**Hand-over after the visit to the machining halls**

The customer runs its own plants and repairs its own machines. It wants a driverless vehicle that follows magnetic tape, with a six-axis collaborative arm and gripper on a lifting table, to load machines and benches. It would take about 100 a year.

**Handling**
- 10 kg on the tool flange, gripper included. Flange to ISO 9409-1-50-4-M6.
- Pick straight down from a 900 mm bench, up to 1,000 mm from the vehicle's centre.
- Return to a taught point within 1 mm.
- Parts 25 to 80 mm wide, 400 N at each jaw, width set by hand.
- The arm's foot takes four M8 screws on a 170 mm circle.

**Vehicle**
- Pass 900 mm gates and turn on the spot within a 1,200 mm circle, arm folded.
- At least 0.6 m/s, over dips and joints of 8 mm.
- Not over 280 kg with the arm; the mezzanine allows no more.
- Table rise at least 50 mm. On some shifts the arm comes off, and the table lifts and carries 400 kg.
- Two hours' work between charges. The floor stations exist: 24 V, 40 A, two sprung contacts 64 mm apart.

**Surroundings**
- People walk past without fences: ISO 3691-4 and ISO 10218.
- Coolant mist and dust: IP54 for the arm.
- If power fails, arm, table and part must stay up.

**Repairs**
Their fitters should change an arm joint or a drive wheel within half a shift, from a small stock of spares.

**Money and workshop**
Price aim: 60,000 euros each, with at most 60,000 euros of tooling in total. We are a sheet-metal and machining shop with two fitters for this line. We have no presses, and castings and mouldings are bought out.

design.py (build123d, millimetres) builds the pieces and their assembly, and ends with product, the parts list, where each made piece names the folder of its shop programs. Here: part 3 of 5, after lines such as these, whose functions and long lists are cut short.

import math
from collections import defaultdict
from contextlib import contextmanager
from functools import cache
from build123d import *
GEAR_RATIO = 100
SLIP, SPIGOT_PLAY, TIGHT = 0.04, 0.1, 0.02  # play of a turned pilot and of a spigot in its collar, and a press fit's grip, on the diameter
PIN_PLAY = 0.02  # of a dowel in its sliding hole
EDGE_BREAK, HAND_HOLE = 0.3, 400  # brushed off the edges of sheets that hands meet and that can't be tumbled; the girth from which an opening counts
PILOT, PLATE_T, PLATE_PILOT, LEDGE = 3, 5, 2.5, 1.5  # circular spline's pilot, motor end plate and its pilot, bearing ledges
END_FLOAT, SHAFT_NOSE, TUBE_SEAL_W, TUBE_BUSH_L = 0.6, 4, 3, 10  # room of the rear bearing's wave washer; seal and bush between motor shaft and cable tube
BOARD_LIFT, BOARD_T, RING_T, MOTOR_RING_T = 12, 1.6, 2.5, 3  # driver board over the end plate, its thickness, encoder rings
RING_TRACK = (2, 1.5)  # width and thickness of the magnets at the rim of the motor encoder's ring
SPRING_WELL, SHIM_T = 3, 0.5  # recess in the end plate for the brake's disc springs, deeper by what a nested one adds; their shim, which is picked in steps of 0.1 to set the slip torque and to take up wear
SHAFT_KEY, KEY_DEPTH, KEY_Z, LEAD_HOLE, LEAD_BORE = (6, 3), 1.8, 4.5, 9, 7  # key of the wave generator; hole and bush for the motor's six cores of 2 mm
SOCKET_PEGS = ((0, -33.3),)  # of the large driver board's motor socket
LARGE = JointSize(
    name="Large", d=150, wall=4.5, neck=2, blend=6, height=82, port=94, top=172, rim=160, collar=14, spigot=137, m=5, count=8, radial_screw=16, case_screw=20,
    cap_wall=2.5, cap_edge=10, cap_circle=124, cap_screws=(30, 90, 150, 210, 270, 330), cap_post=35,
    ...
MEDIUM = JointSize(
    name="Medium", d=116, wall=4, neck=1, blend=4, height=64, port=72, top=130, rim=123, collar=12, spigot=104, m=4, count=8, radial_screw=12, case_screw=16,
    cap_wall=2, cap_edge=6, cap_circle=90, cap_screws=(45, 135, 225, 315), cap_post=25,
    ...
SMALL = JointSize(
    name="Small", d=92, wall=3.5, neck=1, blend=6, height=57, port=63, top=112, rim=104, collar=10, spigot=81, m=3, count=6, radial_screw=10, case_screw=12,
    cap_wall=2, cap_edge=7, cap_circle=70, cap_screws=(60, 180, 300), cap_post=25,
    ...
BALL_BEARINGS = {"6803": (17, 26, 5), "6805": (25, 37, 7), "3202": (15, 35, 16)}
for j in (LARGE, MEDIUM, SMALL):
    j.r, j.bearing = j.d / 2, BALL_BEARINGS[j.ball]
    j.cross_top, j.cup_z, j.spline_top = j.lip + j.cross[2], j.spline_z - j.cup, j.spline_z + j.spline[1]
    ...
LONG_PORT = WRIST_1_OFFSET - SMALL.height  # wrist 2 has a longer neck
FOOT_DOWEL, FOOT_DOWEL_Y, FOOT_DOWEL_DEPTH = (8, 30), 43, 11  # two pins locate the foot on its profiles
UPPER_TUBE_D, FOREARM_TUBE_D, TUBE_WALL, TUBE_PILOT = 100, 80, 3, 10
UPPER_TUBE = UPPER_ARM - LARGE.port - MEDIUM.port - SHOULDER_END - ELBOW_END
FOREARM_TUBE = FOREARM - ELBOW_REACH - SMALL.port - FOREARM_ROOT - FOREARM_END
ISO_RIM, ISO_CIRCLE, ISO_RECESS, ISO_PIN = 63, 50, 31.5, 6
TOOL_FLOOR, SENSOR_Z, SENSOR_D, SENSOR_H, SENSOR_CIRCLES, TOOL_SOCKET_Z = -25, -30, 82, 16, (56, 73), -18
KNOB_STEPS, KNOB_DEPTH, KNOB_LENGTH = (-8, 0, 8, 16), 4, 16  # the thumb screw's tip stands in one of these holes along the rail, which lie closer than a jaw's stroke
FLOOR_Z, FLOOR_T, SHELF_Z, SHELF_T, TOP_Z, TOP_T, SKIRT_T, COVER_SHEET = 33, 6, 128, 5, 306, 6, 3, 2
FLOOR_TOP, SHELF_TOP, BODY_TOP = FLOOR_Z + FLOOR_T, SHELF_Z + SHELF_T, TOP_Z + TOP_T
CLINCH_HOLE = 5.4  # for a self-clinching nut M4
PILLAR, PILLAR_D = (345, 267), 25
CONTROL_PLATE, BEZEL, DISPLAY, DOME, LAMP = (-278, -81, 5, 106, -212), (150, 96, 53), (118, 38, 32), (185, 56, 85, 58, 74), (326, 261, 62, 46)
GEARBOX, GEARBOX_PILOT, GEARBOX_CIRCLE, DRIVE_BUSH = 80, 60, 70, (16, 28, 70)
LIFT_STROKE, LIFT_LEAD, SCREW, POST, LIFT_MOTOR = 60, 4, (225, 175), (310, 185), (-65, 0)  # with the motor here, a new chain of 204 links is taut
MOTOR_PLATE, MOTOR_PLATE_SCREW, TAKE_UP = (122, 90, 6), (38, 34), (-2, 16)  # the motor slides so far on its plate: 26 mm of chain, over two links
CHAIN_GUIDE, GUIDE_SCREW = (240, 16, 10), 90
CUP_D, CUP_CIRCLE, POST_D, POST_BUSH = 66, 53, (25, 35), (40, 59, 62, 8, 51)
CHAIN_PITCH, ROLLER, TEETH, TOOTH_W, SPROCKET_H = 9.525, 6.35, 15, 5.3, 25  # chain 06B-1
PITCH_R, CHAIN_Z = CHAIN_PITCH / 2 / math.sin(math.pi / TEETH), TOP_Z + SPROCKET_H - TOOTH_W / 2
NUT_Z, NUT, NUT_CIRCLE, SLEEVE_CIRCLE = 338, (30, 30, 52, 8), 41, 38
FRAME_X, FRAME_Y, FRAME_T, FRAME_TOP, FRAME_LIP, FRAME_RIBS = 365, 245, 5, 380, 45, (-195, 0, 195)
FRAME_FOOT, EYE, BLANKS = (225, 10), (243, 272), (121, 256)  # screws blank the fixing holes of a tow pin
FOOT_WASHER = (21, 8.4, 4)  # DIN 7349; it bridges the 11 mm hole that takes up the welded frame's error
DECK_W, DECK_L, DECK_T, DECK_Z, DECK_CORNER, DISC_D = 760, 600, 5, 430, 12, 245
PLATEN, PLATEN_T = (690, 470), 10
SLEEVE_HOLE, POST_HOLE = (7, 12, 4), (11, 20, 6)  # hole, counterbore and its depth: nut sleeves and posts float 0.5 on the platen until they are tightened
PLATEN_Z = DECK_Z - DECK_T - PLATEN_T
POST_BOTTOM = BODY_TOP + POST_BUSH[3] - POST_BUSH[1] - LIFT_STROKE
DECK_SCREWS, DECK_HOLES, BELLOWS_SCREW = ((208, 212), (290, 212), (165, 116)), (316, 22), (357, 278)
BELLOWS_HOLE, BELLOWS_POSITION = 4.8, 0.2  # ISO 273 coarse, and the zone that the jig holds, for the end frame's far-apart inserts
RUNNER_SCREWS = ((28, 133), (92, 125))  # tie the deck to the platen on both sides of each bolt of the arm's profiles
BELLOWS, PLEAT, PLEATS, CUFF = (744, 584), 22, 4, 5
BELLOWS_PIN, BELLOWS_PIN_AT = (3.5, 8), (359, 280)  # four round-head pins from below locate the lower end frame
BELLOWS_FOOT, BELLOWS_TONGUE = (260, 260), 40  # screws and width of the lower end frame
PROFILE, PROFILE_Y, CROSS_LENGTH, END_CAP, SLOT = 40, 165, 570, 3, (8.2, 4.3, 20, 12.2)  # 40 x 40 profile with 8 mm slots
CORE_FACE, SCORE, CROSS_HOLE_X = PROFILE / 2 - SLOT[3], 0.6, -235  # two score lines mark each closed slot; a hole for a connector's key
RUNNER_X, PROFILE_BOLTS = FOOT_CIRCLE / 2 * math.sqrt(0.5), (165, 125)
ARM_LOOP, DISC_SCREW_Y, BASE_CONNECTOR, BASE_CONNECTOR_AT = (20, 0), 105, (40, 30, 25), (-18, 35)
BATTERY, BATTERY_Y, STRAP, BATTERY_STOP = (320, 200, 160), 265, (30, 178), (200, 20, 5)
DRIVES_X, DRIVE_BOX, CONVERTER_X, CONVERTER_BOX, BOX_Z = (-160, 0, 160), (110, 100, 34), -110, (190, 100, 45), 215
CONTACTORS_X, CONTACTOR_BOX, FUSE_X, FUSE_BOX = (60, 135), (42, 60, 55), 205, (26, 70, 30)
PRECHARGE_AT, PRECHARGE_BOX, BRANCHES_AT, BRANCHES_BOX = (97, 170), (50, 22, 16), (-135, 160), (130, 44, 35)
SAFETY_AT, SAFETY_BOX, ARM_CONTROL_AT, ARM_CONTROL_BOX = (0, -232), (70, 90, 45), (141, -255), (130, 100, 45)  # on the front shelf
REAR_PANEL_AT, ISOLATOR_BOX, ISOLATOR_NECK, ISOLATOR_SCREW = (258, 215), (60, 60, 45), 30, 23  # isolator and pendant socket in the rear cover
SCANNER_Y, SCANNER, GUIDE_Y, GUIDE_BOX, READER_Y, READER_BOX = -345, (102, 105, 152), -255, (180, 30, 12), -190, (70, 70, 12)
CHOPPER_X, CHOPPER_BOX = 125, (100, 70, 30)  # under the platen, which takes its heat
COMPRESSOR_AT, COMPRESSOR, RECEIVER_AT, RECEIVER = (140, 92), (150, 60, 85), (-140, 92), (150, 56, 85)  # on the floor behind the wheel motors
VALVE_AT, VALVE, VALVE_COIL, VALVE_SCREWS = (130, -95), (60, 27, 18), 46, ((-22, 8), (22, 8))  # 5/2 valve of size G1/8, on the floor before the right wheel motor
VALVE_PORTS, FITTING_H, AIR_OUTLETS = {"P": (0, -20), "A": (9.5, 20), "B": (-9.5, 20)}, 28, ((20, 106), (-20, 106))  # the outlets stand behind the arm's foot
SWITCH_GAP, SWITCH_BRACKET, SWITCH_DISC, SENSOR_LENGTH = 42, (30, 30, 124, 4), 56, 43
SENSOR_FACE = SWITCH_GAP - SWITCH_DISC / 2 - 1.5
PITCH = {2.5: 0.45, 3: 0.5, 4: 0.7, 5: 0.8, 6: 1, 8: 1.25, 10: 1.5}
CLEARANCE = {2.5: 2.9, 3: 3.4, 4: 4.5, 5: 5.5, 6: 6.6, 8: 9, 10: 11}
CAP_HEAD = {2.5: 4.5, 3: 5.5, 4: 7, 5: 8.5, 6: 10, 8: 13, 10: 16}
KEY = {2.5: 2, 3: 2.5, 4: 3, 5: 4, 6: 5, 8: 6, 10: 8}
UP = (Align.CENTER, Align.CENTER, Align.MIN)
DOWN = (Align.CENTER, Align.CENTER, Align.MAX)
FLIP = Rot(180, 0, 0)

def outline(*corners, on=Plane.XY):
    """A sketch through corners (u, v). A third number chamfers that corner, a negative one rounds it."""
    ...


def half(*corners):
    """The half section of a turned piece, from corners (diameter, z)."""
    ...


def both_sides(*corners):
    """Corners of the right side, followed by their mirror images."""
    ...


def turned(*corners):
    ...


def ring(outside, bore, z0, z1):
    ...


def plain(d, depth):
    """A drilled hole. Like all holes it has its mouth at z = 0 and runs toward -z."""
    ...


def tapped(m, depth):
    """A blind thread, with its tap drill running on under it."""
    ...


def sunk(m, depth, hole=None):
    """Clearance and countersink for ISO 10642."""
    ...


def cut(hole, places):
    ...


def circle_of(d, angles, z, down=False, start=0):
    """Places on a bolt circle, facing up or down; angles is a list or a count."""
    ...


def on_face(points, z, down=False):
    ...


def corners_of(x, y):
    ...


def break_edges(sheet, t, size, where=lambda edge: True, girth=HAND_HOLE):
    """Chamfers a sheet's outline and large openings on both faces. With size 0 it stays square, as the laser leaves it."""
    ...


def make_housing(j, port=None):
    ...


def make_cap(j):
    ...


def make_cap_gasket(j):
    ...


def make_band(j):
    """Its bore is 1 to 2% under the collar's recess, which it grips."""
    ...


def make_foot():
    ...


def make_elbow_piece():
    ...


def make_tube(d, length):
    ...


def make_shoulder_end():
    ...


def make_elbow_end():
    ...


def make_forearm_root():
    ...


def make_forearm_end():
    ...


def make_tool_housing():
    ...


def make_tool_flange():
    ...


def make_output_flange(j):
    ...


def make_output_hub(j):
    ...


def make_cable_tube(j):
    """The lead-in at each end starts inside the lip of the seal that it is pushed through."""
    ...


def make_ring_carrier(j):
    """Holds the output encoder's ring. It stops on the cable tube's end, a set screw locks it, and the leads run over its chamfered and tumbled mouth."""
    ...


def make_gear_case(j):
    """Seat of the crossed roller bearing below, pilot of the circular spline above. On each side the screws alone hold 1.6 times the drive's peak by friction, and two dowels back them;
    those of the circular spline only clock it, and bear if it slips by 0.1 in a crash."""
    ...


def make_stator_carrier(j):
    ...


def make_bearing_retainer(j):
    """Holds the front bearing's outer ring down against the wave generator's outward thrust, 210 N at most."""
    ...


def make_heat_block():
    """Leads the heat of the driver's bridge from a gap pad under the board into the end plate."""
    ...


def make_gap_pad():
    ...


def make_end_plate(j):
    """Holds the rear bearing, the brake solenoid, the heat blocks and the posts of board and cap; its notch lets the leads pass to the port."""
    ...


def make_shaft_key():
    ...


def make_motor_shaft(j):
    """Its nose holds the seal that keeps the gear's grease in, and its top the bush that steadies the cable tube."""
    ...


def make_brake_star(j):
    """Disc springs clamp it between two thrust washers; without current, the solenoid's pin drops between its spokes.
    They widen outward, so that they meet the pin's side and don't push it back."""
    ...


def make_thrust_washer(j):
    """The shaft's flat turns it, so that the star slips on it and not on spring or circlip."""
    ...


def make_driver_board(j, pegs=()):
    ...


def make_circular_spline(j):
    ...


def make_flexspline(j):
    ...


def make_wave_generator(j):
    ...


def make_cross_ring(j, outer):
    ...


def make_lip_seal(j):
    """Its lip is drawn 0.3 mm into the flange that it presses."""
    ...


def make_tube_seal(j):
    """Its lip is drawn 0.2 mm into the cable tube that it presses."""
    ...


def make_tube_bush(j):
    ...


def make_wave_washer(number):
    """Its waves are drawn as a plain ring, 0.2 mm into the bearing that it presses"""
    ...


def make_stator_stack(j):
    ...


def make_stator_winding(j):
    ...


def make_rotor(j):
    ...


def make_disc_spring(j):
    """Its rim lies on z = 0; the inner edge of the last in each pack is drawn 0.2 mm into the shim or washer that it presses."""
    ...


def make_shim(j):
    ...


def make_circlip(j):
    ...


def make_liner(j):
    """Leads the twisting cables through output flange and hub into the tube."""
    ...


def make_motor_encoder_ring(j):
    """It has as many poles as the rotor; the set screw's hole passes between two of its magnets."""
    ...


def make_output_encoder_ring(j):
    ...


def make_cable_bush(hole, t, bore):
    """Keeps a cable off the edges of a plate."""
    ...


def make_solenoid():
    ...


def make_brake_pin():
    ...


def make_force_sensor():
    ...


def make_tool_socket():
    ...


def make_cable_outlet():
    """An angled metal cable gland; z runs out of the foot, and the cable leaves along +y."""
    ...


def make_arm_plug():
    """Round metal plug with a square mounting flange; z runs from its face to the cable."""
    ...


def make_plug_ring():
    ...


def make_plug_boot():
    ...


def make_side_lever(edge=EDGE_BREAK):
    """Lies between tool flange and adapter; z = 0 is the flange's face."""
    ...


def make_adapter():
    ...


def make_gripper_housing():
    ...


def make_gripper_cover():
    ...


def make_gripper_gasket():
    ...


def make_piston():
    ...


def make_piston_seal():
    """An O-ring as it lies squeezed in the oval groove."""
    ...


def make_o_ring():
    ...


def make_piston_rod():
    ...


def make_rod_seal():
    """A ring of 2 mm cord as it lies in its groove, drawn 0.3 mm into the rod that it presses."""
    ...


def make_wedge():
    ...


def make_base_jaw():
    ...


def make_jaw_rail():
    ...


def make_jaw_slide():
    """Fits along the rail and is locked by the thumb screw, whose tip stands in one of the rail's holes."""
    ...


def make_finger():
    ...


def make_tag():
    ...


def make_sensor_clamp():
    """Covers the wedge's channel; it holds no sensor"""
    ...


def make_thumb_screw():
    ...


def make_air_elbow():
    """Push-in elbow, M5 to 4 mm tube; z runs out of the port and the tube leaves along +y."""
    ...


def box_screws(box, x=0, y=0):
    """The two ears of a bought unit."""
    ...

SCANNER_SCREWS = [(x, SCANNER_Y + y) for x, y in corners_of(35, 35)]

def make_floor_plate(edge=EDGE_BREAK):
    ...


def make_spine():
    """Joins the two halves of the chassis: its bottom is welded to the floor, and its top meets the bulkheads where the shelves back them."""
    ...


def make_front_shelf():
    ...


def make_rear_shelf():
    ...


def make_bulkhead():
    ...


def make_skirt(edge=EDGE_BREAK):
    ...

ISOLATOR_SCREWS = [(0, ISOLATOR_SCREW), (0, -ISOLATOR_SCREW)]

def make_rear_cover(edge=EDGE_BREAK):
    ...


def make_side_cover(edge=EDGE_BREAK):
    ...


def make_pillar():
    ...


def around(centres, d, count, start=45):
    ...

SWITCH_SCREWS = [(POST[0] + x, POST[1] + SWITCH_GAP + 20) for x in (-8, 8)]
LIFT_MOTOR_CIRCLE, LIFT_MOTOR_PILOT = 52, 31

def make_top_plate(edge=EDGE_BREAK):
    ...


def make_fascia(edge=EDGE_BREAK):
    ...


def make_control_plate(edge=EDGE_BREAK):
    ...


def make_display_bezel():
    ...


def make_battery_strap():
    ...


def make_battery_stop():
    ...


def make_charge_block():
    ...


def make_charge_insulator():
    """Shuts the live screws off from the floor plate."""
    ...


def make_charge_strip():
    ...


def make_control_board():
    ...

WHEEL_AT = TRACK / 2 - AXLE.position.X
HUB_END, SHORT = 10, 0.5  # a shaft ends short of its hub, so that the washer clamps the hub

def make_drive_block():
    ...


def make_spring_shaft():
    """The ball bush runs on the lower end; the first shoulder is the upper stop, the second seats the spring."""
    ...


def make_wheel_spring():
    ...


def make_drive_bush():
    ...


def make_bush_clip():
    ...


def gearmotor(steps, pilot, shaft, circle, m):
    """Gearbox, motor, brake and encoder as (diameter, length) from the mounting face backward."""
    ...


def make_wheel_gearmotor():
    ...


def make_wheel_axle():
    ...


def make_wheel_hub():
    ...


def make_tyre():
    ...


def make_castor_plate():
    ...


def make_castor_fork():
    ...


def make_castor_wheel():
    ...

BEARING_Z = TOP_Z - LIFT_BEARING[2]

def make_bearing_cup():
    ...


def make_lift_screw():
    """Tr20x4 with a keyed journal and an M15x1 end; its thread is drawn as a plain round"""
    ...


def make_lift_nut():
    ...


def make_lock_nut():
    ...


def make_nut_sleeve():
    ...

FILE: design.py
def make_guide_post():
    """Its shoulder lands on the bush at the bottom of the stroke; the washer under it ends the rise."""
    shoulder = BODY_TOP + POST_BUSH[3]
    with BuildPart() as post:
        revolve(half((0, POST_BOTTOM), (POST_D[0] - 0.01, POST_BOTTOM, 1), (POST_D[0] - 0.01, shoulder), (POST_D[1] - 1, shoulder, 0.5), (POST_D[1] - 1, PLATEN_Z, 0.5), (0, PLATEN_Z)), Axis.Z)
        cut(tapped(10, 19), [Pos(0, 0, PLATEN_Z)])
        cut(tapped(8, 15), [Pos(0, 0, POST_BOTTOM) * FLIP])
    return post.part


def make_post_bush():
    d, length, flange, t, circle = POST_BUSH
    with BuildPart() as bush:
        revolve(half((POST_D[0] + 0.02, t), (flange, t), (flange, 0), (d, 0), (d, t - length, 0.5), (POST_D[0] + 0.02, t - length)), Axis.Z)
        cut(plain(CLEARANCE[5], t), circle_of(circle, 4, t, start=45))
    return bush.part


def make_end_washer(d, m):
    with BuildPart() as washer:
        with BuildSketch():
            Circle(d / 2)
            Circle(CLEARANCE[m] / 2, mode=Mode.SUBTRACT)
        extrude(amount=4)
    return washer.part


def make_sprocket():
    """A tooth gap points along +x; z = 0 is the end of the hub."""
    with BuildPart() as sprocket:
        with BuildSketch(Plane.XY.offset(SPROCKET_H - TOOTH_W)):
            Circle(PITCH_R + 2)
            with PolarLocations(PITCH_R, TEETH):
                Circle(ROLLER / 2 + 0.25, mode=Mode.SUBTRACT)
                add(outline((-1.4, -3.1), (4, -5.6), (4, 5.6), (-1.4, 3.1)), mode=Mode.SUBTRACT)
        extrude(amount=TOOTH_W)
        revolve(half((0, 0), (19.6, 0), (19.6, 3.5), (28, 3.5), (28, SPROCKET_H - TOOTH_W), (0, SPROCKET_H - TOOTH_W)), Axis.Z)
        Cylinder(7.51, SPROCKET_H, align=UP, mode=Mode.SUBTRACT)
        with Locations((7.5, 0)):
            Box(4.2, 5.02, SPROCKET_H, align=UP, mode=Mode.SUBTRACT)
    return sprocket.part


@cache
def chain_line():
    """The pitch line: counter-clockwise round the four screws, and the other way round the motor between the left two."""
    wheels = [(Vector(*p), 1) for p in corners_of(*SCREW)]
    wheels.insert(2, (Vector(*LIFT_MOTOR), -1))
    spans = []
    for (a, p), (b, q) in zip(wheels, wheels[1:] + wheels[:1]):
        way = (b - a).normalized().rotate(Axis.Z, math.degrees(math.asin((p - q) * PITCH_R / (b - a).length)))
        spans.append((a + way.cross(Vector(0, 0, p * PITCH_R)), b + way.cross(Vector(0, 0, q * PITCH_R)), way))
    with BuildLine() as line:
        for (start, end, way), (onward, _, _) in zip(spans, spans[1:] + spans[:1]):
            Line(start, end)
            TangentArc(end, onward, tangent=way)
    return line.wire()


@cache
def chain_rollers():
    count = 2 * round(chain_line().length / CHAIN_PITCH / 2)
    return [chain_line() @ (k / count) for k in range(count)]


def sprocket_angle(centre):
    """Turns a sprocket so that the chain's rollers lie in its gaps."""
    seated = [p - Vector(*centre) for p in chain_rollers() if (p - Vector(*centre)).length < PITCH_R + 0.01]
    return math.degrees(math.atan2(seated[len(seated) // 2].Y, seated[len(seated) // 2].X))


def make_chain():
    """Rollers between two continuous side plates"""
    gap, inside = TOOTH_W / 2 + 0.2, Face(chain_line())
    with BuildPart() as chain:
        with BuildSketch(Plane.XY.offset(gap), Plane.XY.offset(-gap - 2.4)):
            add(offset(inside, 4.1, mode=Mode.PRIVATE))
            add(offset(inside, -4.1, mode=Mode.PRIVATE), mode=Mode.SUBTRACT)
        extrude(amount=2.4)
        with Locations(*chain_rollers()):
            Cylinder(ROLLER / 2, 2 * gap)
    return chain.part


def make_lift_gearmotor():
    return gearmotor(((62, 62), (57, 98)), LIFT_MOTOR_PILOT, 15, LIFT_MOTOR_CIRCLE, 5)

def make_lift_motor_shaft():
    shoulder = MOTOR_PLATE[2]
    end = shoulder + SPROCKET_H - SHORT
    with BuildPart() as shaft:
        revolve(half((0, -20), (20, -20), (20, shoulder), (15, shoulder), (15, end), (0, end)), Axis.Z)
        with Locations((7.5, 0, shoulder + SPROCKET_H / 2)):
            Box(4, 5, SPROCKET_H - 9)
        cut(plain(6, 14), [Pos(0, 0, end)])
    return shaft.part


def make_motor_plate():
    """Carries the lift's motor under the top plate. Its slots set the chain's tension, and their screws are reached from below, clear of the chain."""
    length, width, t = MOTOR_PLATE
    middle = -sum(TAKE_UP) / 2
    with BuildPart() as plate:
        with BuildSketch():
            with Locations((middle, 0)):
                RectangleRounded(length, width, 6)
            with Locations(*[(middle + x, y) for x, y in corners_of(*MOTOR_PLATE_SCREW)]):
                SlotCenterToCenter(TAKE_UP[1] - TAKE_UP[0], CLEARANCE[6], mode=Mode.SUBTRACT)
            Circle(LIFT_MOTOR_PILOT / 2 + 0.15, mode=Mode.SUBTRACT)
        extrude(amount=t)
        cut(sunk(5, t), circle_of(LIFT_MOTOR_CIRCLE, 4, t, start=45))
    return plate.part


def make_chain_guide():
    with BuildPart() as guide:
        with BuildSketch():
            RectangleRounded(*CHAIN_GUIDE[:2], 3)
        extrude(amount=CHAIN_GUIDE[2])
        cut(sunk(5, CHAIN_GUIDE[2]), on_face([(GUIDE_SCREW, 0), (-GUIDE_SCREW, 0)], CHAIN_GUIDE[2]))
    return guide.part


SWITCH_HEIGHTS = (POST_BOTTOM - 2, POST_BOTTOM - 2 + LIFT_STROKE)


def make_switch_bracket():
    width, flange, drop, t = SWITCH_BRACKET
    with BuildPart() as bracket:
        extrude(outline((0, -drop), (t, -drop), (t, -t, -t), (flange, -t), (flange, 0), (0, 0, -2 * t), on=Plane.YZ), width / 2, both=True)
        cut(plain(4, t), on_face([(x - POST[0], y - POST[1] - SWITCH_GAP) for x, y in SWITCH_SCREWS], 0))
        cut(plain(12, t), [Pos(0, 0, z - TOP_Z) * Rot(90, 0, 0) for z in SWITCH_HEIGHTS])
    return bracket.part


def make_height_sensor():
    """Inductive M12 switch; z runs toward what it senses."""
    return ring(12, 0, SENSOR_FACE - SENSOR_LENGTH, SENSOR_FACE)


def sleeve_screws():
    return around(corners_of(*SCREW), SLEEVE_CIRCLE, 4)


def make_platen():
    with BuildPart() as platen:
        with BuildSketch():
            RectangleRounded(*PLATEN, 20)
            with Locations((255, 0), (-255, 0)):
                RectangleRounded(90, 220, 20, mode=Mode.SUBTRACT)
            for points, d in ((corners_of(*SCREW), 22), ([ARM_LOOP], 60), (profile_bolts(), 20), (AIR_OUTLETS, 16)):
                with Locations(*points):
                    Circle(d / 2, mode=Mode.SUBTRACT)
        extrude(amount=PLATEN_T)
        for (hole, counterbore, depth), points in ((SLEEVE_HOLE, sleeve_screws()), (POST_HOLE, corners_of(*POST))):
            cut(plain(hole, PLATEN_T), on_face(points, PLATEN_T))
            cut(plain(counterbore, depth), on_face(points, PLATEN_T))
        cut(plain(4, PLATEN_T), on_face([(CHOPPER_X, y) for y, _ in box_screws(CHOPPER_BOX)], PLATEN_T))
        cut(plain(6, PLATEN_T), on_face(deck_screws(), PLATEN_T))
        cut(plain(7, PLATEN_T), on_face(connector_screws(), PLATEN_T))  # room for the tips of the connector's screws
        cut(plain(4, PLATEN_T), on_face([(0, DISC_SCREW_Y), (0, -DISC_SCREW_Y)], PLATEN_T))
    return platen.part


# ================================================================ vehicle: frame, bellows and deck
def angle_section(lip):
    """A wall with its top flange; the outer face of the bend lies at u = 0."""
    t, high = FRAME_T, FRAME_TOP - BODY_TOP
    return outline((0, 0), (t, 0), (t, high - t, -t), (lip, high - t), (lip, high), (0, high, -2 * t), on=Plane.YZ)


def make_frame_wall(edge=EDGE_BREAK):
    with BuildPart() as wall:
        extrude(angle_section(FRAME_LIP + FRAME_T), FRAME_X, both=True)
        break_edges(wall, FRAME_T, edge)
        for d, (x, y) in ((4, BELLOWS_FOOT), (BELLOWS_PIN[0], BELLOWS_PIN_AT), (15, PILLAR)):  # the larger holes pass the screws of the feet
            cut(plain(d, FRAME_T), on_face([(s * x, y - FRAME_Y + FRAME_T) for s in (1, -1)], FRAME_TOP - BODY_TOP))
    return wall.part


def make_frame_side(edge=EDGE_BREAK):
    with BuildPart() as side:
        extrude(angle_section(30), FRAME_Y - FRAME_T, both=True)
        break_edges(side, FRAME_T, edge)
    return side.part


def make_frame_rib():
    high = FRAME_TOP - BODY_TOP - FRAME_T
    with BuildPart() as rib:
        extrude(outline((0, 0), (14, 0), (FRAME_LIP - 5, high - 10), (FRAME_LIP - 5, high), (0, high, 8)), FRAME_T)
    return rib.part


def make_frame_foot():
    """Lies either way up, so that one piece serves all four corners."""
    with BuildPart() as foot:
        with BuildSketch():
            add(outline((FRAME_FOOT[0], FRAME_Y), (FRAME_X, FRAME_Y), (FRAME_X, FRAME_Y + FRAME_LIP, -12), (FRAME_FOOT[0], FRAME_Y + FRAME_LIP, -12)))
        extrude(amount=FRAME_FOOT[1])
        cut(plain(11, FRAME_FOOT[1]), on_face([PILLAR], FRAME_FOOT[1]))
        cut(plain(8, FRAME_FOOT[1]), on_face([EYE], FRAME_FOOT[1]))
    return foot.part


def make_eye_bolt():
    """DIN 580 M8."""
    with BuildPart() as eye:
        revolve(half((0, -13), (8, -13, 0.6), (8, 0), (20, 0), (20, 3), (12, 7), (0, 7)), Axis.Z)
        with Locations(Pos(0, 0, 20) * Rot(90, 0, 0)):
            Torus(13.5, 3.5)
    return eye.part


def make_bellows():
    """The pleated fabric between its two end frames."""
    step = (DECK_Z - DECK_T - FRAME_TOP - 2 * CUFF) / (2 * PLEATS)
    with BuildPart() as bellows:
        for inset, mode in ((0, Mode.ADD), (PLEAT / 4, Mode.SUBTRACT)):
            folds = [(CUFF + k * step, inset + 0.75 * PLEAT * (1 - k % 2)) for k in range(2 * PLEATS + 1)]
            loft([outline(*corners_of(BELLOWS[0] / 2 - inward, BELLOWS[1] / 2 - inward), on=Plane.XY.offset(z)).face() for z, inward in folds], ruled=True, mode=mode)
    return bellows.part


def make_bellows_pin():
    d, length = BELLOWS_PIN
    return turned((0, -length), (d + TIGHT, -length, 0.4), (d + TIGHT, 0), (2 * d, 0), (2 * d, 0.75 * d, -0.7 * d), (0, 0.75 * d))


def make_bellows_frame(width, *holes):
    with BuildPart() as end_frame:
        with BuildSketch():
            Rectangle(*BELLOWS)
            Rectangle(BELLOWS[0] - 2 * PLEAT, BELLOWS[1] - 2 * width, mode=Mode.SUBTRACT)
        extrude(amount=CUFF)
        for d, corner in holes:
            cut(plain(d, CUFF), on_face(corners_of(*corner), CUFF))
    return end_frame.part


def deck_screws():
    return [p for point in DECK_SCREWS + RUNNER_SCREWS for p in corners_of(*point)]


def profile_bolts():
    return corners_of(PROFILE_BOLTS[0], PROFILE_Y) + corners_of(RUNNER_X, PROFILE_BOLTS[1])


def make_deck(edge=EDGE_BREAK):
    with BuildPart() as deck:
        with BuildSketch():
            RectangleRounded(DECK_W, DECK_L, DECK_CORNER)
            for points, d in (([(0, 0)], DISC_D + 0.6), ([(DECK_HOLES[0], 0), (-DECK_HOLES[0], 0)], DECK_HOLES[1]), (profile_bolts(), CLEARANCE[8])):
                with Locations(*points):
                    Circle(d / 2, mode=Mode.SUBTRACT)
        extrude(amount=DECK_T)
        break_edges(deck, DECK_T, edge, girth=3 * DECK_HOLES[1])
        cut(sunk(6, DECK_T), on_face(deck_screws(), DECK_T))
        cut(sunk(4, DECK_T, BELLOWS_HOLE), on_face(corners_of(*BELLOWS_SCREW), DECK_T))
    return deck.part


def connector_screws():
    return [(BASE_CONNECTOR_AT[0], BASE_CONNECTOR_AT[1] + x) for x, _ in box_screws(BASE_CONNECTOR)]


def make_centre_disc():
    with BuildPart() as disc:
        with BuildSketch():
            Circle(DISC_D / 2)
            with Locations(ARM_LOOP):
                Circle(15, mode=Mode.SUBTRACT)
        extrude(amount=DECK_T)
        cut(sunk(4, DECK_T), on_face([(0, DISC_SCREW_Y), (0, -DISC_SCREW_Y)], DECK_T))
        cut(plain(4, DECK_T), on_face(connector_screws(), DECK_T))
        cut(plain(10, DECK_T), on_face(AIR_OUTLETS, DECK_T))  # M10 x 1
    return disc.part


def profile_section(closed=()):
    """40 x 40 with four 8 mm slots; those at the angles in closed lie under a skin."""
    mouth, lip, width, depth = SLOT
    edge = PROFILE / 2
    with BuildSketch() as section:
        RectangleRounded(PROFILE, PROFILE, 3)
        Circle(3.4, mode=Mode.SUBTRACT)
        for angle in range(0, 360, 90):
            top = edge - 1.8 if angle in closed else edge
            slot = both_sides((mouth / 2, top), (mouth / 2, edge - lip), (width / 2, edge - lip), (width / 2, edge - lip - 2.5), (4.6, edge - depth))
            add(outline(*slot), rotation=angle, mode=Mode.SUBTRACT)
            for x in (mouth / 2, -mouth / 2) if angle in closed else ():
                add(outline((x - SCORE, edge), (x, edge - SCORE), (x + SCORE, edge)), rotation=angle, mode=Mode.SUBTRACT)
        with Locations(*corners_of(15, 15)):
            Rectangle(6, 6, mode=Mode.SUBTRACT)
    return section.sketch


def make_cross_profile():
    with BuildPart() as profile:
        extrude(Plane.YZ * profile_section((0, 90)), CROSS_LENGTH / 2, both=True)
        cut(plain(7, 2 * CORE_FACE), [Pos(CROSS_HOLE_X, CORE_FACE, 0) * Rot(-90, 0, 0)])
    return profile.part


def make_runner_profile():
    with BuildPart() as profile:
        extrude(Plane.YZ * profile_section(), PROFILE_Y - PROFILE / 2, both=True)
        cut(plain(FOOT_DOWEL[0] + PIN_PLAY, 2 * CORE_FACE), [Pos(FOOT_DOWEL_Y, 0, CORE_FACE)])  # for the foot's pin
    return profile.part


def make_profile_cap():
    with BuildPart() as cap:
        with BuildSketch():
            RectangleRounded(PROFILE, PROFILE, 3)
        extrude(amount=END_CAP)
        Cylinder(3.42, 10, align=DOWN)
    return cap.part


def make_slot_nut():
    """For the 8 mm slot, along x; z = 0 bears under the slot's lips."""
    with BuildPart() as nut:
        extrude(outline(*both_sides((4, -7), (6.8, -3), (6.8, 0), (3.9, 0), (3.9, 1)), on=Plane.YZ), 11, both=True)
        cut(plain(8, 8), [Pos(0, 0, 1)])
    return nut.part


# ================================================================ vehicle: bought electrics; z = 0 is the face they are fixed on
def make_box(size, threaded=False, ear_hole=None):
    """A unit in a plain case with two screw ears; threaded ones are screwed on from behind."""
    ear = 6 if threaded else 3
    with BuildPart() as unit:
        with BuildSketch():
            RectangleRounded(*size[:2], 3)
        extrude(amount=size[2])
        with BuildSketch():
            RectangleRounded(size[0] + 24, 18, 4)
        extrude(amount=ear)
        cut(plain(ear_hole or (4 if threaded else CLEARANCE[5] if size[2] < 15 else CLEARANCE[4]), ear), on_face(box_screws(size), ear))
    return unit.part


def make_compressor():
    """Motor, crankcase and finned cylinder, with the pressure switch's terminal box on the motor and the outlet on the head."""
    length, width, height = COMPRESSOR
    with BuildPart() as compressor:
        add(make_box((length, width, 6), ear_hole=CLEARANCE[4]))
        with Locations(Pos(length / 2, 0, width / 2 + 2) * Rot(0, -90, 0)):
            add(turned((0, 0), (width - 4, 0, 3), (width - 4, 95), (width, 95), (width, length, 3), (0, length)))
        fins = [corner for z in range(width + 4, height - 6, 4) for corner in ((34, z), (44, z), (44, z + 2), (34, z + 2))]
        with Locations((25 - length / 2, 0)):
            add(turned((0, width / 2), (34, width / 2), *fins, (12, fins[-1][1]), (12, height), (0, height)))
        with Locations((length / 4, 0, width / 2)):
            Box(44, 30, height - width / 2, align=UP)
    return compressor.part


def make_air_receiver():
    """The tank lies on its bracket, with the inlet at one end and the filter regulator at the other."""
    length, width, height = RECEIVER
    with BuildPart() as receiver:
        add(make_box((length, width / 2, 8), ear_hole=CLEARANCE[4]))
        with Locations(Pos(-length / 2, 0, width / 2 + 4) * Rot(0, 90, 0)):
            add(turned((0, 0), (width, 0, -16), (width, length, -16), (0, length)))
        with Locations((length / 3, 0)):
            add(ring(12, 0, width / 2, height - 15))
        with Locations((-length / 3, 0)):
            add(turned((0, width / 2), (14, width / 2), (14, width + 6), (30, width + 6), (30, height - 6, 2), (12, height - 6), (12, height), (0, height)))
    return receiver.part


def make_air_valve():
    """Spool body between its two coils; the elbows in its supply and outlets point up."""
    length, width, height = VALVE
    with BuildPart() as valve:
        Box(length, width, height, align=UP)
        Box(length + 2 * VALVE_COIL, width - 5, height, align=UP)
        for x, y in VALVE_PORTS.values():
            with Locations((x, y / 2, height / 2)):
                Cylinder(5, abs(y), rotation=(90, 0, 0))
            with Locations((x, y)):
                add(turned((0, 3), (12, 3, 1), (12, FITTING_H, 1), (0, FITTING_H)))
        cut(plain(CLEARANCE[3], height), on_face(VALVE_SCREWS, height))
    return valve.part


def make_air_outlet():
    """A coupling that stays shut until a hose is pushed into it."""
    with BuildPart() as coupling:
        with BuildSketch():
            RegularPolygon(6.5, 6, major_radius=False)
        extrude(amount=5)
        revolve(half((0, -18), (8.5, -18, 0.5), (8.5, -7), (10, -7, 0.5), (10, 16, 0.5), (0, 16)), Axis.Z)
        cut(plain(4, 10), [Pos(0, 0, 16), Pos(0, 0, -18) * FLIP])
    return coupling.part


def make_isolator():
    """Its case lies behind the cover, and its key stands out."""
    with BuildPart() as isolator:
        with BuildSketch():
            RectangleRounded(*ISOLATOR_BOX[:2], 6)
        extrude(amount=-ISOLATOR_BOX[2])
        Cylinder(ISOLATOR_NECK / 2, 8, align=UP)
        with BuildSketch(Plane.XY.offset(8)):
            SlotOverall(ISOLATOR_NECK - 1, 7)
        extrude(amount=16)
        cut(plain(4, 8), on_face(ISOLATOR_SCREWS, 0))
    return isolator.part


def make_pendant_socket():
    return turned((0, -25), (22, -25), (22, 0), (29, 0), (29, 8, 1), (18, 8), (18, 2), (0, 2))


def make_battery():
    with BuildPart() as battery:
        with BuildSketch():
            RectangleRounded(*BATTERY[:2], 10)
        extrude(amount=BATTERY[2])
        chamfer(battery.edges().group_by(Axis.Z)[-1], 4)
        with Locations((BATTERY[0] / 2, -55, 70)):
            Box(24, 36, 18)  # keyed two-pole socket
    return battery.part


def make_scanner():
    width, depth, height = SCANNER
    with BuildPart() as scanner:
        with BuildSketch():
            RectangleRounded(width, depth, 12)
        extrude(amount=SHELF_TOP - FLOOR_TOP)
        revolve(half((0, 80), (82, 80), (82, SHELF_TOP - FLOOR_TOP + 2), (96, height - 8), (96, height, -4), (0, height)), Axis.Z)
        cut(plain(5, 10), on_face([(x, y - SCANNER_Y) for x, y in SCANNER_SCREWS], 0, down=True))
    return scanner.part


def make_switch_body(collar, height):
    """Front ring, M22 neck and contact block of a panel switch."""
    with BuildPart() as body:
        revolve(half((0, -16), (22, -16), (22, 0), (collar, 0), (collar, height / 2), (26, height), (22.4, height), (22.4, 1), (0, 1)), Axis.Z)
        with Locations((0, 0, -16)):
            Box(15, 15, 28, align=DOWN)
    return body.part


def make_panel_nut():
    with BuildPart() as nut:
        with BuildSketch():
            RegularPolygon(13.5, 6, major_radius=False)
            Circle(11, mode=Mode.SUBTRACT)
        extrude(amount=-6)
    return nut.part


def make_button():
    return turned((0, 1), (22.2, 1), (22.2, 10, -2), (0, 10))


def make_mushroom(stem):
    return turned((0, 1), (22.2, 1), (22.2, stem), (40, stem), (40, stem + 11, -6), (0, stem + 12))


def make_selector_knob():
    with BuildPart() as knob:
        revolve(half((0, 1), (22.2, 1), (22.2, 10), (0, 10)), Axis.Z)
        with BuildSketch(Plane.XY.offset(10)):
            SlotOverall(27, 7, rotation=45)
        extrude(amount=11)
    return knob.part


def make_lamp_body():
    with BuildPart() as body:
        revolve(half((0, -25), (22, -25), (22, 0), (LAMP[2], 0), (LAMP[2] - 4, 16, -3), (LAMP[3], 16), (LAMP[3], 8), (0, 8)), Axis.Z)
        with Locations((0, LAMP[2] / 2)):
            Box(4, 4, 12, mode=Mode.SUBTRACT)  # the notch at the top of the rim, by which it is prised off
    return body.part


def make_lamp_lens():
    steps = [c for k in range(4) for c in ((LAMP[3] - 10 * k, 20 + k * 1.2), (LAMP[3] - 10 * k - 10, 20 + k * 1.2 + 0.4))]
    return turned((0, 8), (LAMP[3], 8), *steps, (0, 24.2))


def make_antenna():
    _, _, flange, dome, pitch = DOME
    with BuildPart() as antenna:
        revolve(half((0, -10), (14, -10), (14, 0), (flange, 0), (flange, 4, -1.5), (dome, 4), (dome, 36, -dome / 2 + 2), (0, 36)), Axis.Z)
        cut(plain(CLEARANCE[4], 4), on_face([(0, pitch / 2), (0, -pitch / 2)], 4))
    return antenna.part


def make_display():
    """LED module whose flange is bonded behind the fascia."""
    with BuildPart() as display:
        with Locations((0, 0, -COVER_SHEET)):
            Box(*DISPLAY[:2], 3.5, align=UP)
            Box(DISPLAY[0] + 16, DISPLAY[1] + 12, 14, align=DOWN)
    return display.part


def make_digit():
    with BuildPart() as digit:
        with BuildSketch():
            add(outline((-10, -14, -3), (6, -14, -3), (10, 14, -3), (-6, 14, -3)))
            add(outline((-6.5, -11), (3.4, -11), (6.5, 11), (-3.4, 11)), mode=Mode.SUBTRACT)
        extrude(amount=0.5)
    return digit.part


def make_display_bar():
    with BuildPart() as bar:
        Box(5, 16, 0.5, align=UP)
    return bar.part


# ================================================================ standard parts
@cache
def make_screw(kind, m, length):
    head, key = {"Cap screw": CAP_HEAD[m], "Button screw": 1.9 * m if m < 6 else 1.75 * m, "Countersunk screw": 2.24 * m}[kind], KEY[m]
    shank = (0, -length), (m, -length, m / 8)
    top = {"Cap screw": m, "Button screw": 0.55 * m, "Countersunk screw": 0}[kind]
    with BuildPart() as screw:
        if kind == "Cap screw":
            revolve(half(*shank, (m, 0), (head, 0), (head, top, m / 10), (0, top)), Axis.Z)
        elif kind == "Button screw":
            revolve(half(*shank, (m, 0), (head, 0), (head, 0.1 * m), (0.75 * head, 0.4 * m), (0.5 * head, top), (0, top)), Axis.Z)
        else:
            revolve(half(*shank, (m, (m - head) / 2), (head, 0), (0, 0)), Axis.Z)
        with BuildSketch(Plane.XY.offset(top)):
            RegularPolygon((key if kind == "Cap screw" else 0.8 * key) / 2, 6, major_radius=False)
        extrude(amount=-0.45 * m, mode=Mode.SUBTRACT)
    return screw.part


def make_hex_nut(m, flats, height, collar=0):
    """collar: the nylon insert of a self-locking nut."""
    with BuildPart() as nut:
        with BuildSketch():
            RegularPolygon(flats / 2, 6, major_radius=False)
        extrude(amount=height)
        revolve(half((0, 0), (flats, 0), (1.16 * flats, 0.9), (1.16 * flats, height - 0.9), (flats, height), (0, height)), Axis.Z, mode=Mode.INTERSECT)
        if collar:
            revolve(half((0, height), (flats - 0.8, height), (flats - 0.8, height + collar, -0.9), (0, height + collar)), Axis.Z)
        Cylinder(m / 2, height + collar, align=UP, mode=Mode.SUBTRACT)
    return nut.part


def make_clinch_nut():
    return turned((4, -0.9), (CLINCH_HOLE, -0.9), (CLINCH_HOLE, 0), (7.9, 0), (7.9, 2), (4, 2))


def make_standoff(length):
    with BuildPart() as post:
        with BuildSketch():
            RegularPolygon(2.75, 6, major_radius=False)
        extrude(amount=length)
        Cylinder(1.5, 5, align=DOWN)
        cut(plain(3, 7), [Pos(0, 0, length)])
    return post.part


def make_bearing_ring(number, outer):
    """The balls, which hold one ring in the other, are drawn as a rib on the inner ring"""
    bore, outside, width = BALL_BEARINGS[number]
    split_at, crest = bore + 0.32 * (outside - bore), bore + 0.45 * (outside - bore)
    rib = lambda gap: ((split_at + 2 * gap, 0.4 * width - gap), (crest + 2 * gap, 0.4 * width - gap), (crest + 2 * gap, 0.6 * width + gap), (split_at + 2 * gap, 0.6 * width + gap))
    if outer:
        return turned((split_at + 0.1, 0.3), (outside - 3, 0.3), (outside - 3, 0), (outside, 0, 0.3), (outside, width, 0.3), (outside - 3, width), (outside - 3, width - 0.3), (split_at + 0.1, width - 0.3),
                      *rib(0.05)[::-1])
    return turned((bore, 0), (split_at, 0), *rib(0), (split_at, width), (bore, width))


def make_dowel(d=ISO_PIN, length=16):
    return turned((0, 0), (d, 0, d / 10), (d, length, d / 10), (0, length))


def make_set_screw(m, length):
    with BuildPart() as screw:
        revolve(half((0, -length), (m, -length, m / 8), (m, 0), (0, 0)), Axis.Z)
        with BuildSketch():
            RegularPolygon(m / 4, 6, major_radius=False)
        extrude(amount=-1.5, mode=Mode.SUBTRACT)
    return screw.part


# ================================================================ list of pieces
PIECES, MAKERS = {}, {}
ALUMINIUM, STEEL, CASTING = "aluminium 6061-T6", "mild steel S235", "aluminium A356"
GREY, BLUE, BLACK, SKIRT_GREY, DECK_GREY, YELLOW = "#66686b paint", "#8dbbdd plastic", "#1b1c1d paint", "#2b2e2e paint", "#33373c paint", "#f7c600 paint"
OLIVE, BLACK_ANODISED = "#6f6a58 anodised", "#16181b anodised"


def made(name, maker, material, finish, folder=None, **more):
    MAKERS[name], PIECES[name] = maker, {"folder": folder or name.lower().replace(" ", "_"), "material": material, "finish": finish, **more}


def bought(name, maker, sold_as, material, finish, grams, **more):
    MAKERS[name], PIECES[name] = maker, {"bought": sold_as, "material": material, "finish": finish, "grams": grams, **more}


def threads(d, depth, places, male=False, pitch=None):
    return [{"male": male, "d": d, "pitch": pitch or PITCH[d], "from": p.position, "to": (p * Pos(0, 0, -depth)).position} for p in places]


def list_joint(j):
    for name, maker, material, finish in (
            ("housing", make_housing, CASTING, GREY), ("cap", make_cap, "ASA", BLUE), ("cap gasket", make_cap_gasket, "foam", "black rubber"), ("band", make_band, "rubber EPDM", "black rubber"),
            ("output flange", make_output_flange, ALUMINIUM, "aluminium"), ("output hub", make_output_hub, "alloy steel 42CrMo4", "blackened steel"), ("cable tube", make_cable_tube, "stainless steel 304", "stainless steel"),
            ("gear case", make_gear_case, ALUMINIUM, "aluminium"), ("stator carrier", make_stator_carrier, ALUMINIUM, "aluminium"), ("end plate", make_end_plate, ALUMINIUM, "aluminium"),
            ("motor shaft", make_motor_shaft, "steel C45", "blackened steel")):
        made(f"{j.name} {name}", lambda maker=maker: maker(j), material, finish)
    gear = f"strain wave reducer, high-torque hollow-shaft cup component set {j.gear}, {GEAR_RATIO} to 1, " + "{} N m mean, {} N m peak, {} N m momentary".format(*j.gear_torque)
    for name, maker, grams in zip(("circular spline", "flexspline", "wave generator"), (make_circular_spline, make_flexspline, make_wave_generator), j.gear_grams):
        bought(f"{j.name} {name}", lambda maker=maker: maker(j), gear, "alloy steel", "bright steel", grams)
    for name, outer, grams in zip(("outer", "inner"), (True, False), j.cross_grams):
        bought(f"{j.name} crossed roller {name} ring", lambda outer=outer: make_cross_ring(j, outer), "crossed roller bearing {} x {} x {}".format(*j.cross), "bearing steel", "ground steel", grams)
    motor = f"frameless torque motor {j.stator[0]} x {j.stator[1]}, bore {j.rotor_bore}, 48 V, {j.motor_torque[0]} N m, {j.motor_torque[1]} N m peak"
    for name, maker, material, finish, grams in zip(("stator stack", "stator winding", "rotor"), (make_stator_stack, make_stator_winding, make_rotor),
                                                    ("laminated silicon steel", "copper, potted", "steel ring with neodymium magnets"), ("steel", "copper", "nickel"), j.motor_grams):
        bought(f"{j.name} {name}", lambda maker=maker: maker(j), motor, material, finish, grams)
    bought(f"{j.name} lip seal", lambda: make_lip_seal(j), f"shaft seal {j.hub_neck} x {j.lip_bore}, NBR", "rubber NBR", "black rubber", round(j.lip_bore * j.lip / 50))
    if j is not MEDIUM:  # the elbow shares these with base and shoulder
        made(f"{j.name} brake star", lambda: make_brake_star(j), "wear steel 450 HB", "blackened steel")
        made(f"{j.name} thrust washer", lambda: make_thrust_washer(j), "spring steel", "bright steel")
        made(f"{j.name} bearing retainer", lambda: make_bearing_retainer(j), STEEL, "zinc steel")
        bought(f"{j.name} disc spring", lambda: make_disc_spring(j), "disc spring DIN 2093 {}, {} x {} x {}".format(*j.disc), "spring steel", "blackened steel", round(j.disc[1] ** 2 * j.disc[3] / 220), flexible=True)
        bought(f"{j.name} shim", lambda: make_shim(j), f"shim ring {j.clutch} x {j.shim} x {SHIM_T}, steel, DIN 988", "steel", "bright steel", round(j.shim ** 2 / 660, 1))
        made(f"{j.name} ring carrier", lambda: make_ring_carrier(j), ALUMINIUM, "aluminium")
        made(f"{j.name} driver board", lambda: make_driver_board(j, SOCKET_PEGS if j is LARGE else ()), "FR4", "green")
        bought(f"{j.name} tube seal", lambda: make_tube_seal(j), f"shaft seal {j.tube[0]} x {j.tube_seal} x {TUBE_SEAL_W}, NBR", "rubber NBR", "black rubber", 1)
        bought(f"{j.name} tube bush", lambda: make_tube_bush(j), f"dry-running polymer plain bush {j.tube[0]} x {j.tube_bush} x {TUBE_BUSH_L}, 4 m/s", "PPS with PTFE", "dark grey plastic", 0.5)
        bought(f"{j.name} wave washer", lambda: make_wave_washer(j.ball), f"wave washer for a {j.bearing[1]} mm bearing seat, 60 N", "spring steel", "blackened steel", 0.5, flexible=True)
        bought(f"{j.name} circlip", lambda: make_circlip(j), f"shaft circlip DIN 471 {j.clutch} x {j.clip[0]}", "spring steel", "blackened steel", 1, flexible=True)
        bought(f"{j.name} liner", lambda: make_liner(j), f"nylon cable liner with a collar, for a bore of {j.tube[1]}", "PA6", "dark grey plastic", 1)
        bought(f"{j.name} motor encoder ring", lambda: make_motor_encoder_ring(j), "magnetic encoder ring {}, 16 magnets of N42SH in a face track {} x {}, on a hub for a set screw".format(j.ring, *RING_TRACK),
               "steel with neodymium magnets", "dark grey", round(j.ring / 2.5), threads=threads(2, (j.ring - j.clutch) / 2, [Pos(j.ring / 2, 0, MOTOR_RING_T / 2) * Rot(0, 90, 0)], pitch=0.4))
        bought(f"{j.name} output encoder ring", lambda: make_output_encoder_ring(j), f"absolute magnetic encoder ring {j.read_ring}, two poles across its diameter, N42SH", "neodymium magnet", "nickel", round(j.read_ring ** 2 / 140))


for j in (LARGE, MEDIUM, SMALL):
    list_joint(j)
made("Long wrist housing", lambda: make_housing(SMALL, LONG_PORT), CASTING, GREY)
made("Elbow piece", make_elbow_piece, CASTING, GREY)
for name, maker in (("Foot", make_foot), ("Upper arm tube", lambda: make_tube(UPPER_TUBE_D, UPPER_TUBE)), ("Forearm tube", lambda: make_tube(FOREARM_TUBE_D, FOREARM_TUBE)),
                    ("Shoulder end", make_shoulder_end), ("Elbow end", make_elbow_end), ("Forearm root", make_forearm_root), ("Forearm end", make_forearm_end),
                    ("Tool housing", make_tool_housing), ("Tool flange", make_tool_flange), ("Adapter", make_adapter), ("Piston", make_piston), ("Drive block", make_drive_block),
                    ("Nut sleeve", make_nut_sleeve), ("Heat block", make_heat_block)):
    made(name, maker, ALUMINIUM, "aluminium")
for number in BALL_BEARINGS:
    for name, outer in (("outer", True), ("inner", False)):
        MAKERS[f"Bearing {number} {name} ring"], PIECES[f"Bearing {number} {name} ring"] = lambda a=(number, outer): make_bearing_ring(*a), {"bought": f"BEARING {number}"}
for name, grams in (("outer", 45), ("inner", 21)):
    PIECES[f"Bearing 3202 {name} ring"] = {"bought": "double-row angular contact ball bearing 3202-2RS, 15 x 35 x 16", "material": "bearing steel", "finish": "ground steel", "grams": grams}
for length in (BOARD_LIFT, SMALL.cap_post, LARGE.cap_post):
    bought(f"Standoff M3x{length}", lambda length=length: make_standoff(length), f"hexagon standoff M3 x {length}, male and female", "steel", "nickel", round(length / 5),
           threads=threads(3, 5, [Pos()], male=True) + threads(3, 7, [Pos(0, 0, length)]))
for name, sizes, grams in (("Lead bush", (LEAD_HOLE, PLATE_T, LEAD_BORE), 0.2), ("Floor bush", (16, FLOOR_T, 5.2), 2), ("Disc bush", (30, DECK_T, 11), 4)):
    bought(name, lambda sizes=sizes: make_cable_bush(*sizes), f"rubber cable bush for a {sizes[0]} mm hole", "rubber", "black rubber", grams)
bought("Gap pad", make_gap_pad, "thermal pad 20 x 12 x 2.5, soft insulating silicone, 5 W/mK, self-adhesive on one side", "silicone", "grey rubber", 2)
bought("Shaft key", make_shaft_key, "parallel key DIN6885 A 3 x 3 x 6, steel C45", "steel C45", "bright steel", 0.4)

bought("Brake solenoid", make_solenoid, "pull solenoid 48 V 2 W with return spring, 3 mm stroke", "steel", "zinc steel", 11)
bought("Brake pin", make_brake_pin, "pull solenoid 48 V 2 W with return spring, 3 mm stroke", "steel", "bright steel", 2)
bought("Force sensor", make_force_sensor, "six-axis force and torque sensor, 500 N, 30 N m, overload 2500 N and 150 N m, 48 V, with 24 V 2 A tool output", "aluminium", "aluminium", 180,
       threads=threads(4, 7, circle_of(SENSOR_CIRCLES[0], 4, SENSOR_Z, start=45) + circle_of(SENSOR_CIRCLES[1], 4, SENSOR_Z - SENSOR_H, down=True, start=45)))
bought("Tool socket", make_tool_socket, "M8 eight-pin panel socket, 24 V 2 A", "brass", "nickel", 5, threads=threads(8, 8, [Pos()], male=True, pitch=1))
bought("Cable outlet", make_cable_outlet, "angled brass cable gland M16 x 1.5", "brass", "#46474a paint", 60, threads=threads(16, 12, [Pos()], male=True, pitch=1.5))
for name, maker, material, finish, grams in (("Arm plug", make_arm_plug, "zinc", "nickel", 110), ("Plug ring", make_plug_ring, "PA6", "black plastic", 5), ("Plug boot", make_plug_boot, "rubber", "black rubber", 4)):
    bought(name, maker, "round metal plug M23, 48 V 20 A, with flange and boot", material, finish, grams)
for name, maker, standard in (("Dowel", make_dowel, "ISO2338 6x16"), ("O-ring", make_o_ring, "ORING 6x1.5"), ("Clinch nut", make_clinch_nut, "CLINCH M4"),
                              ("Castor nut", lambda: make_hex_nut(8, 13, 6.8, 2.4), "ISO7040 M8"), ("Sensor nut", lambda: make_hex_nut(12, 18, 6), "ISO4035 M12x1"),
                              ("Lug nut", lambda: make_hex_nut(4, 7, 3.2), "ISO4032 M4")):
    MAKERS[name], PIECES[name] = maker, {"bought": standard}

made("Side lever", make_side_lever, "aluminium 5052-H32", "aluminium")
made("Gripper housing", make_gripper_housing, "aluminium 7075-T6", OLIVE)
made("Gripper cover", make_gripper_cover, ALUMINIUM, OLIVE)
made("Gripper gasket", make_gripper_gasket, "rubber NBR", "black rubber")
made("Piston rod", make_piston_rod, "stainless steel 303", "stainless steel")
made("Wedge", make_wedge, "alloy steel 42CrMo4", "blackened steel")
made("Base jaw", make_base_jaw, "alloy steel 42CrMo4", "blackened steel")
for name, maker in (("Jaw rail", make_jaw_rail), ("Jaw slide", make_jaw_slide), ("Finger", make_finger), ("Tag", make_tag), ("Sensor clamp", make_sensor_clamp)):
    made(name, maker, ALUMINIUM, BLACK_ANODISED)
bought("Piston seal", make_piston_seal, "oval piston sealing ring 60 x 28 x 2, NBR", "rubber NBR", "black rubber", 1)
bought("Rod seal", make_rod_seal, "pneumatic rod sealing ring 12 x 2, NBR", "rubber NBR", "black rubber", 1)
bought("Thumb screw", make_thumb_screw, f"knurled thumb screw M6 x {KNOB_LENGTH}, flat head", "steel", "blackened steel", 15, threads=threads(6, KNOB_LENGTH, [Pos()], male=True))
bought("Air elbow", make_air_elbow, "push-in elbow M5 to 4 mm tube, 10 bar", "PBT and brass", "#2a3140 plastic", 5, threads=threads(5, 4, [Pos()], male=True))

for name, maker, finish in (
        ("Floor plate", make_floor_plate, SKIRT_GREY), ("Spine", make_spine, SKIRT_GREY), ("Front shelf", make_front_shelf, SKIRT_GREY), ("Rear shelf", make_rear_shelf, SKIRT_GREY), ("Bulkhead", make_bulkhead, SKIRT_GREY),
        ("Skirt", make_skirt, SKIRT_GREY), ("Pillar", make_pillar, SKIRT_GREY), ("Side cover", make_side_cover, SKIRT_GREY), ("Rear cover", make_rear_cover, SKIRT_GREY),
        ("Top plate", make_top_plate, BLACK), ("Fascia", make_fascia, YELLOW), ("Frame wall", make_frame_wall, BLACK), ("Frame side", make_frame_side, BLACK), ("Frame rib", make_frame_rib, BLACK),
        ("Frame foot", make_frame_foot, BLACK), ("Platen", make_platen, BLACK), ("Deck", make_deck, DECK_GREY), ("Centre disc", make_centre_disc, "#55595c paint"),
        ("Battery strap", make_battery_strap, "zinc steel"), ("Battery stop", make_battery_stop, "zinc steel"), ("Switch bracket", make_switch_bracket, "zinc steel"), ("Bearing cup", make_bearing_cup, "blackened steel"),
        ("Stop washer", lambda: make_end_washer(36, 8), "zinc steel"), ("Switch disc", lambda: make_end_washer(SWITCH_DISC, 8), "zinc steel"), ("Hub washer", lambda: make_end_washer(30, 6), "zinc steel"),
        ("Motor plate", make_motor_plate, "zinc steel")):
    made(name, maker, STEEL, finish)
made("Spring shaft", make_spring_shaft, "steel C45", "ground steel")
made("Guide post", make_guide_post, "steel C45", "ground steel")
made("Wheel spring", make_wheel_spring, "spring steel", "blackened steel")
made("Control plate", make_control_plate, "aluminium 5052-H32", BLACK)
made("Display bezel", make_display_bezel, "acrylic", "#2c1016 plastic")
made("Charge block", make_charge_block, "acetal (POM)", "black plastic")
made("Charge insulator", make_charge_insulator, "acetal (POM)", "black plastic")
made("Chain guide", make_chain_guide, "acetal (POM)", "black plastic")
made("Charge strip", make_charge_strip, "copper", "copper")
made("Control board", make_control_board, "FR4", "green")
made("Cross profile", make_cross_profile, "aluminium 6063-T6", "aluminium")
made("Runner profile", make_runner_profile, "aluminium 6063-T6", "aluminium")
bought("Profile cap", make_profile_cap, "end cap for 40 x 40 profile", "PA6", "black plastic", 5)
bought("Slot nut", make_slot_nut, "slot nut M8 for 8 mm slot", "steel", "zinc steel", 10, threads=threads(8, 8, [Pos(0, 0, 1)]))
GAITER = "rectangular pleated lifting-table bellows 744 x 584, 45 to 130 high, with bonded end frames and M4 inserts"
bought("Bellows", make_bellows, GAITER, "fabric", "#131415 plastic", 600)
bought("Bellows base frame", lambda: make_bellows_frame(BELLOWS_TONGUE, (CLEARANCE[4], BELLOWS_FOOT), (BELLOWS_PIN[0] + 0.3, BELLOWS_PIN_AT)), GAITER, "PVC", "#131415 plastic", 560)
bought("Bellows top frame", lambda: make_bellows_frame(PLEAT, (4, BELLOWS_SCREW)), GAITER, "PVC", "#131415 plastic", 400, threads=threads(4, CUFF, on_face(corners_of(*BELLOWS_SCREW), CUFF)))
bought("Bellows pin", make_bellows_pin, "round-head grooved drive pin 3.5 x 8", "stainless steel", "stainless steel", 1)
bought("Foot washer", lambda: ring(*FOOT_WASHER[:2], 0, FOOT_WASHER[2]), "heavy washer DIN 7349 M8, 8.4 x 21 x 4, 200 HV", "steel", "blackened steel", 9)
bought("Eye bolt", make_eye_bolt, "eye bolt DIN 580 M8", "steel", "zinc steel", 50, threads=threads(8, 13, [Pos()], male=True))
WHEEL_MOTOR = "brushless servo gearmotor 24 V 400 W, planetary gearbox 30 to 1, 30 N m, with encoder and spring-applied brake"
bought("Wheel gearmotor", make_wheel_gearmotor, WHEEL_MOTOR, "steel", "black paint", 4300, threads=threads(6, 12, circle_of(GEARBOX_CIRCLE, 4, 0, start=45)))
bought("Wheel axle", make_wheel_axle, WHEEL_MOTOR, "steel", "bright steel", 220, threads=threads(6, 14, [Pos(0, 0, WHEEL_AT + HUB_END - SHORT)]))
bought("Wheel hub", make_wheel_hub, "drive wheel 160 x 50, polyurethane on cast iron, bore 20 with keyway, 550 kg", "cast iron", "grey paint", 1900)
bought("Tyre", make_tyre, "drive wheel 160 x 50, polyurethane on cast iron, bore 20 with keyway, 550 kg", "polyurethane", "#6b3a26 plastic", 400)
bought("Drive bush", make_drive_bush, "linear ball bush LM16LUU, 16 x 28 x 70", "bearing steel", "bright steel", 145)
bought("Bush clip", make_bush_clip, "bore circlip DIN 472 28 x 1.2", "spring steel", "blackened steel", 2, flexible=True)
for name, maker, material, finish, grams in (("plate", make_castor_plate, "steel", "zinc steel", 295), ("fork", make_castor_fork, "steel", "zinc steel", 304), ("wheel", make_castor_wheel, "polyurethane", "#6b3a26 plastic", 240)):
    bought(f"Castor {name}", maker, "swivel castor with four-hole plate, polyurethane wheel 100 x 40, 128 high, 250 kg", material, finish, grams)
LEAD_SCREW = "lead screw set Tr20x4 with machined keyed end and countersunk bronze flange nut"
bought("Lift screw", make_lift_screw, LEAD_SCREW, "steel C45", "bright steel", 280, threads=threads(15, 12, [Pos(0, 0, BEARING_Z)], male=True, pitch=1))
bought("Lift nut", make_lift_nut, LEAD_SCREW, "bronze", "bronze", 190)
bought("Lock nut", make_lock_nut, "bearing lock nut M15x1, self-locking", "steel", "blackened steel", 14, threads=threads(15, 7, [Pos()], pitch=1))
bought("Post bush", make_post_bush, "flanged linear ball bush LMF25UU, 25 x 40 x 59", "bearing steel", "bright steel", 340)
bought("Sprocket", make_sprocket, "chain sprocket for 06B with stepped hub, 15 teeth, keyed bore 15", "steel C45", "steel", 110)
bought("Chain", make_chain, "roller chain 06B-1, simplex, 204 links, closed with a connecting link", "steel", "grey steel", 790)
LIFT_DRIVE = "brushless servo gearmotor 24 V 250 W, planetary gearbox 20 to 1, 14 N m, with encoder"
bought("Lift gearmotor", make_lift_gearmotor, LIFT_DRIVE, "steel", "black paint", 2100, threads=threads(5, 12, circle_of(LIFT_MOTOR_CIRCLE, 4, 0, start=45)))
bought("Lift motor shaft", make_lift_motor_shaft, LIFT_DRIVE, "steel", "bright steel", 85, threads=threads(6, 14, [Pos(0, 0, MOTOR_PLATE[2] + SPROCKET_H - SHORT)]))
bought("Height sensor", make_height_sensor, "inductive proximity switch M12, 24 V, 4 mm range", "brass", "nickel", 25, threads=threads(12, SENSOR_LENGTH, [Pos(0, 0, SENSOR_FACE)], male=True, pitch=1))
bought("Battery", make_battery, "lithium iron phosphate battery 24 V 60 Ah with protection board and thermistor", "ABS", "#22303c plastic", 13500)
for name, size, sold_as, finish, grams in (
        ("Servo drive", DRIVE_BOX, "brushless servo drive 24 V, 20 A, 50 A peak, with its own logic supply input, brake output and two-channel safe torque off", "dark grey paint", 380),
        ("Converter", CONVERTER_BOX, "bidirectional DC converter 24 V to 48 V, 1000 W", "aluminium", 1300),
        ("Contactor", CONTACTOR_BOX, "DC contactor 150 A, 24 V 4 W coil with suppressor, with mirror contact", "black plastic", 300),
        ("Fuse holder", FUSE_BOX, "fuse block with a 100 A strip fuse and a 5 A blade fuse, 58 V", "red plastic", 90),
        ("Precharge resistor", PRECHARGE_BOX, "aluminium-housed resistor 10 ohm 50 W", "aluminium", 40),
        ("Branch fuse block", BRANCHES_BOX, "fuse block with plus and minus bus bars 150 A, branch fuses 10 A, 3 x 30 A and 60 A, and a separate way with a 20 A fuse, 58 V", "black plastic", 260)):
    bought(name, lambda size=size: make_box(size, True), sold_as, "aluminium and plastics", finish, grams, threads=threads(4, 6, on_face(box_screws(size), 6)))
for name, size, sold_as, finish, grams in (
        ("Safety controller", SAFETY_BOX, "safety controller PL e, 24 V, 12 inputs with test pulses, 12 safe outputs with off-delay, contactor monitoring, CAN", "#f7c600 plastic", 280),
        ("Arm controller", ARM_CONTROL_BOX, "embedded six-axis robot controller with speed and force limits PL d, always on, two-channel emergency and protective stop inputs, two valve outputs, pendant port, CAN, 24 V 8 W", "dark grey paint", 550),
        ("Base connector", BASE_CONNECTOR, "supply change-over with keyed plugs, two inputs with back-feed protection, two outputs in parallel, 48 V 25 A and CAN", "black plastic", 50),
        ("Brake chopper", CHOPPER_BOX, "brake chopper for 48 V with its 2 ohm resistor and thermal cut-out, cuts in at 54 V, 1450 W peak, 100 W lasting", "aluminium", 400),
        ("Charge diode", FUSE_BOX, "ideal diode module 40 A with fuse, 58 V", "black plastic", 80), ("Guide sensor", GUIDE_BOX, "magnetic tape guide sensor, 24 V, CAN", "black plastic", 150),
        ("Tag reader", READER_BOX, "RFID floor tag reader, 24 V, CAN", "black plastic", 110)):
    bought(name, lambda size=size: make_box(size), sold_as, "aluminium and plastics", finish, grams)
bought("Compressor", make_compressor, "oil-free piston compressor 24 V 90 W, 8 l/min, with intake filter, pressure switch 6.5 to 8 bar, relief valve and non-return valve", "aluminium and steel", "dark grey paint", 1500)
bought("Air receiver", make_air_receiver, "air receiver 0.3 l, 16 bar, on a bracket, with automatic drain and filter regulator set to 6 bar", "stainless steel", "stainless steel", 600)
bought("Air valve", make_air_valve, "pneumatic solenoid valve 5/2, G1/8, 24 V DC 2.5 W, two coils, with push-in elbows and silencers", "aluminium and plastics", "aluminium", 220)
bought("Air outlet", make_air_outlet, "self-sealing push-in bulkhead coupling M10 x 1 for 4 mm tube, 10 bar", "brass", "nickel", 15, threads=threads(10, 7, [Pos()], male=True, pitch=1))
bought("Scanner", make_scanner, "safety laser scanner, 270 degrees, 3 m protective field with warning field, four field sets, two OSSD outputs, 24 V", "aluminium", "#101012 plastic", 1200,
       threads=threads(5, 10, on_face([(x, y - SCANNER_Y) for x, y in SCANNER_SCREWS], 0, down=True)))
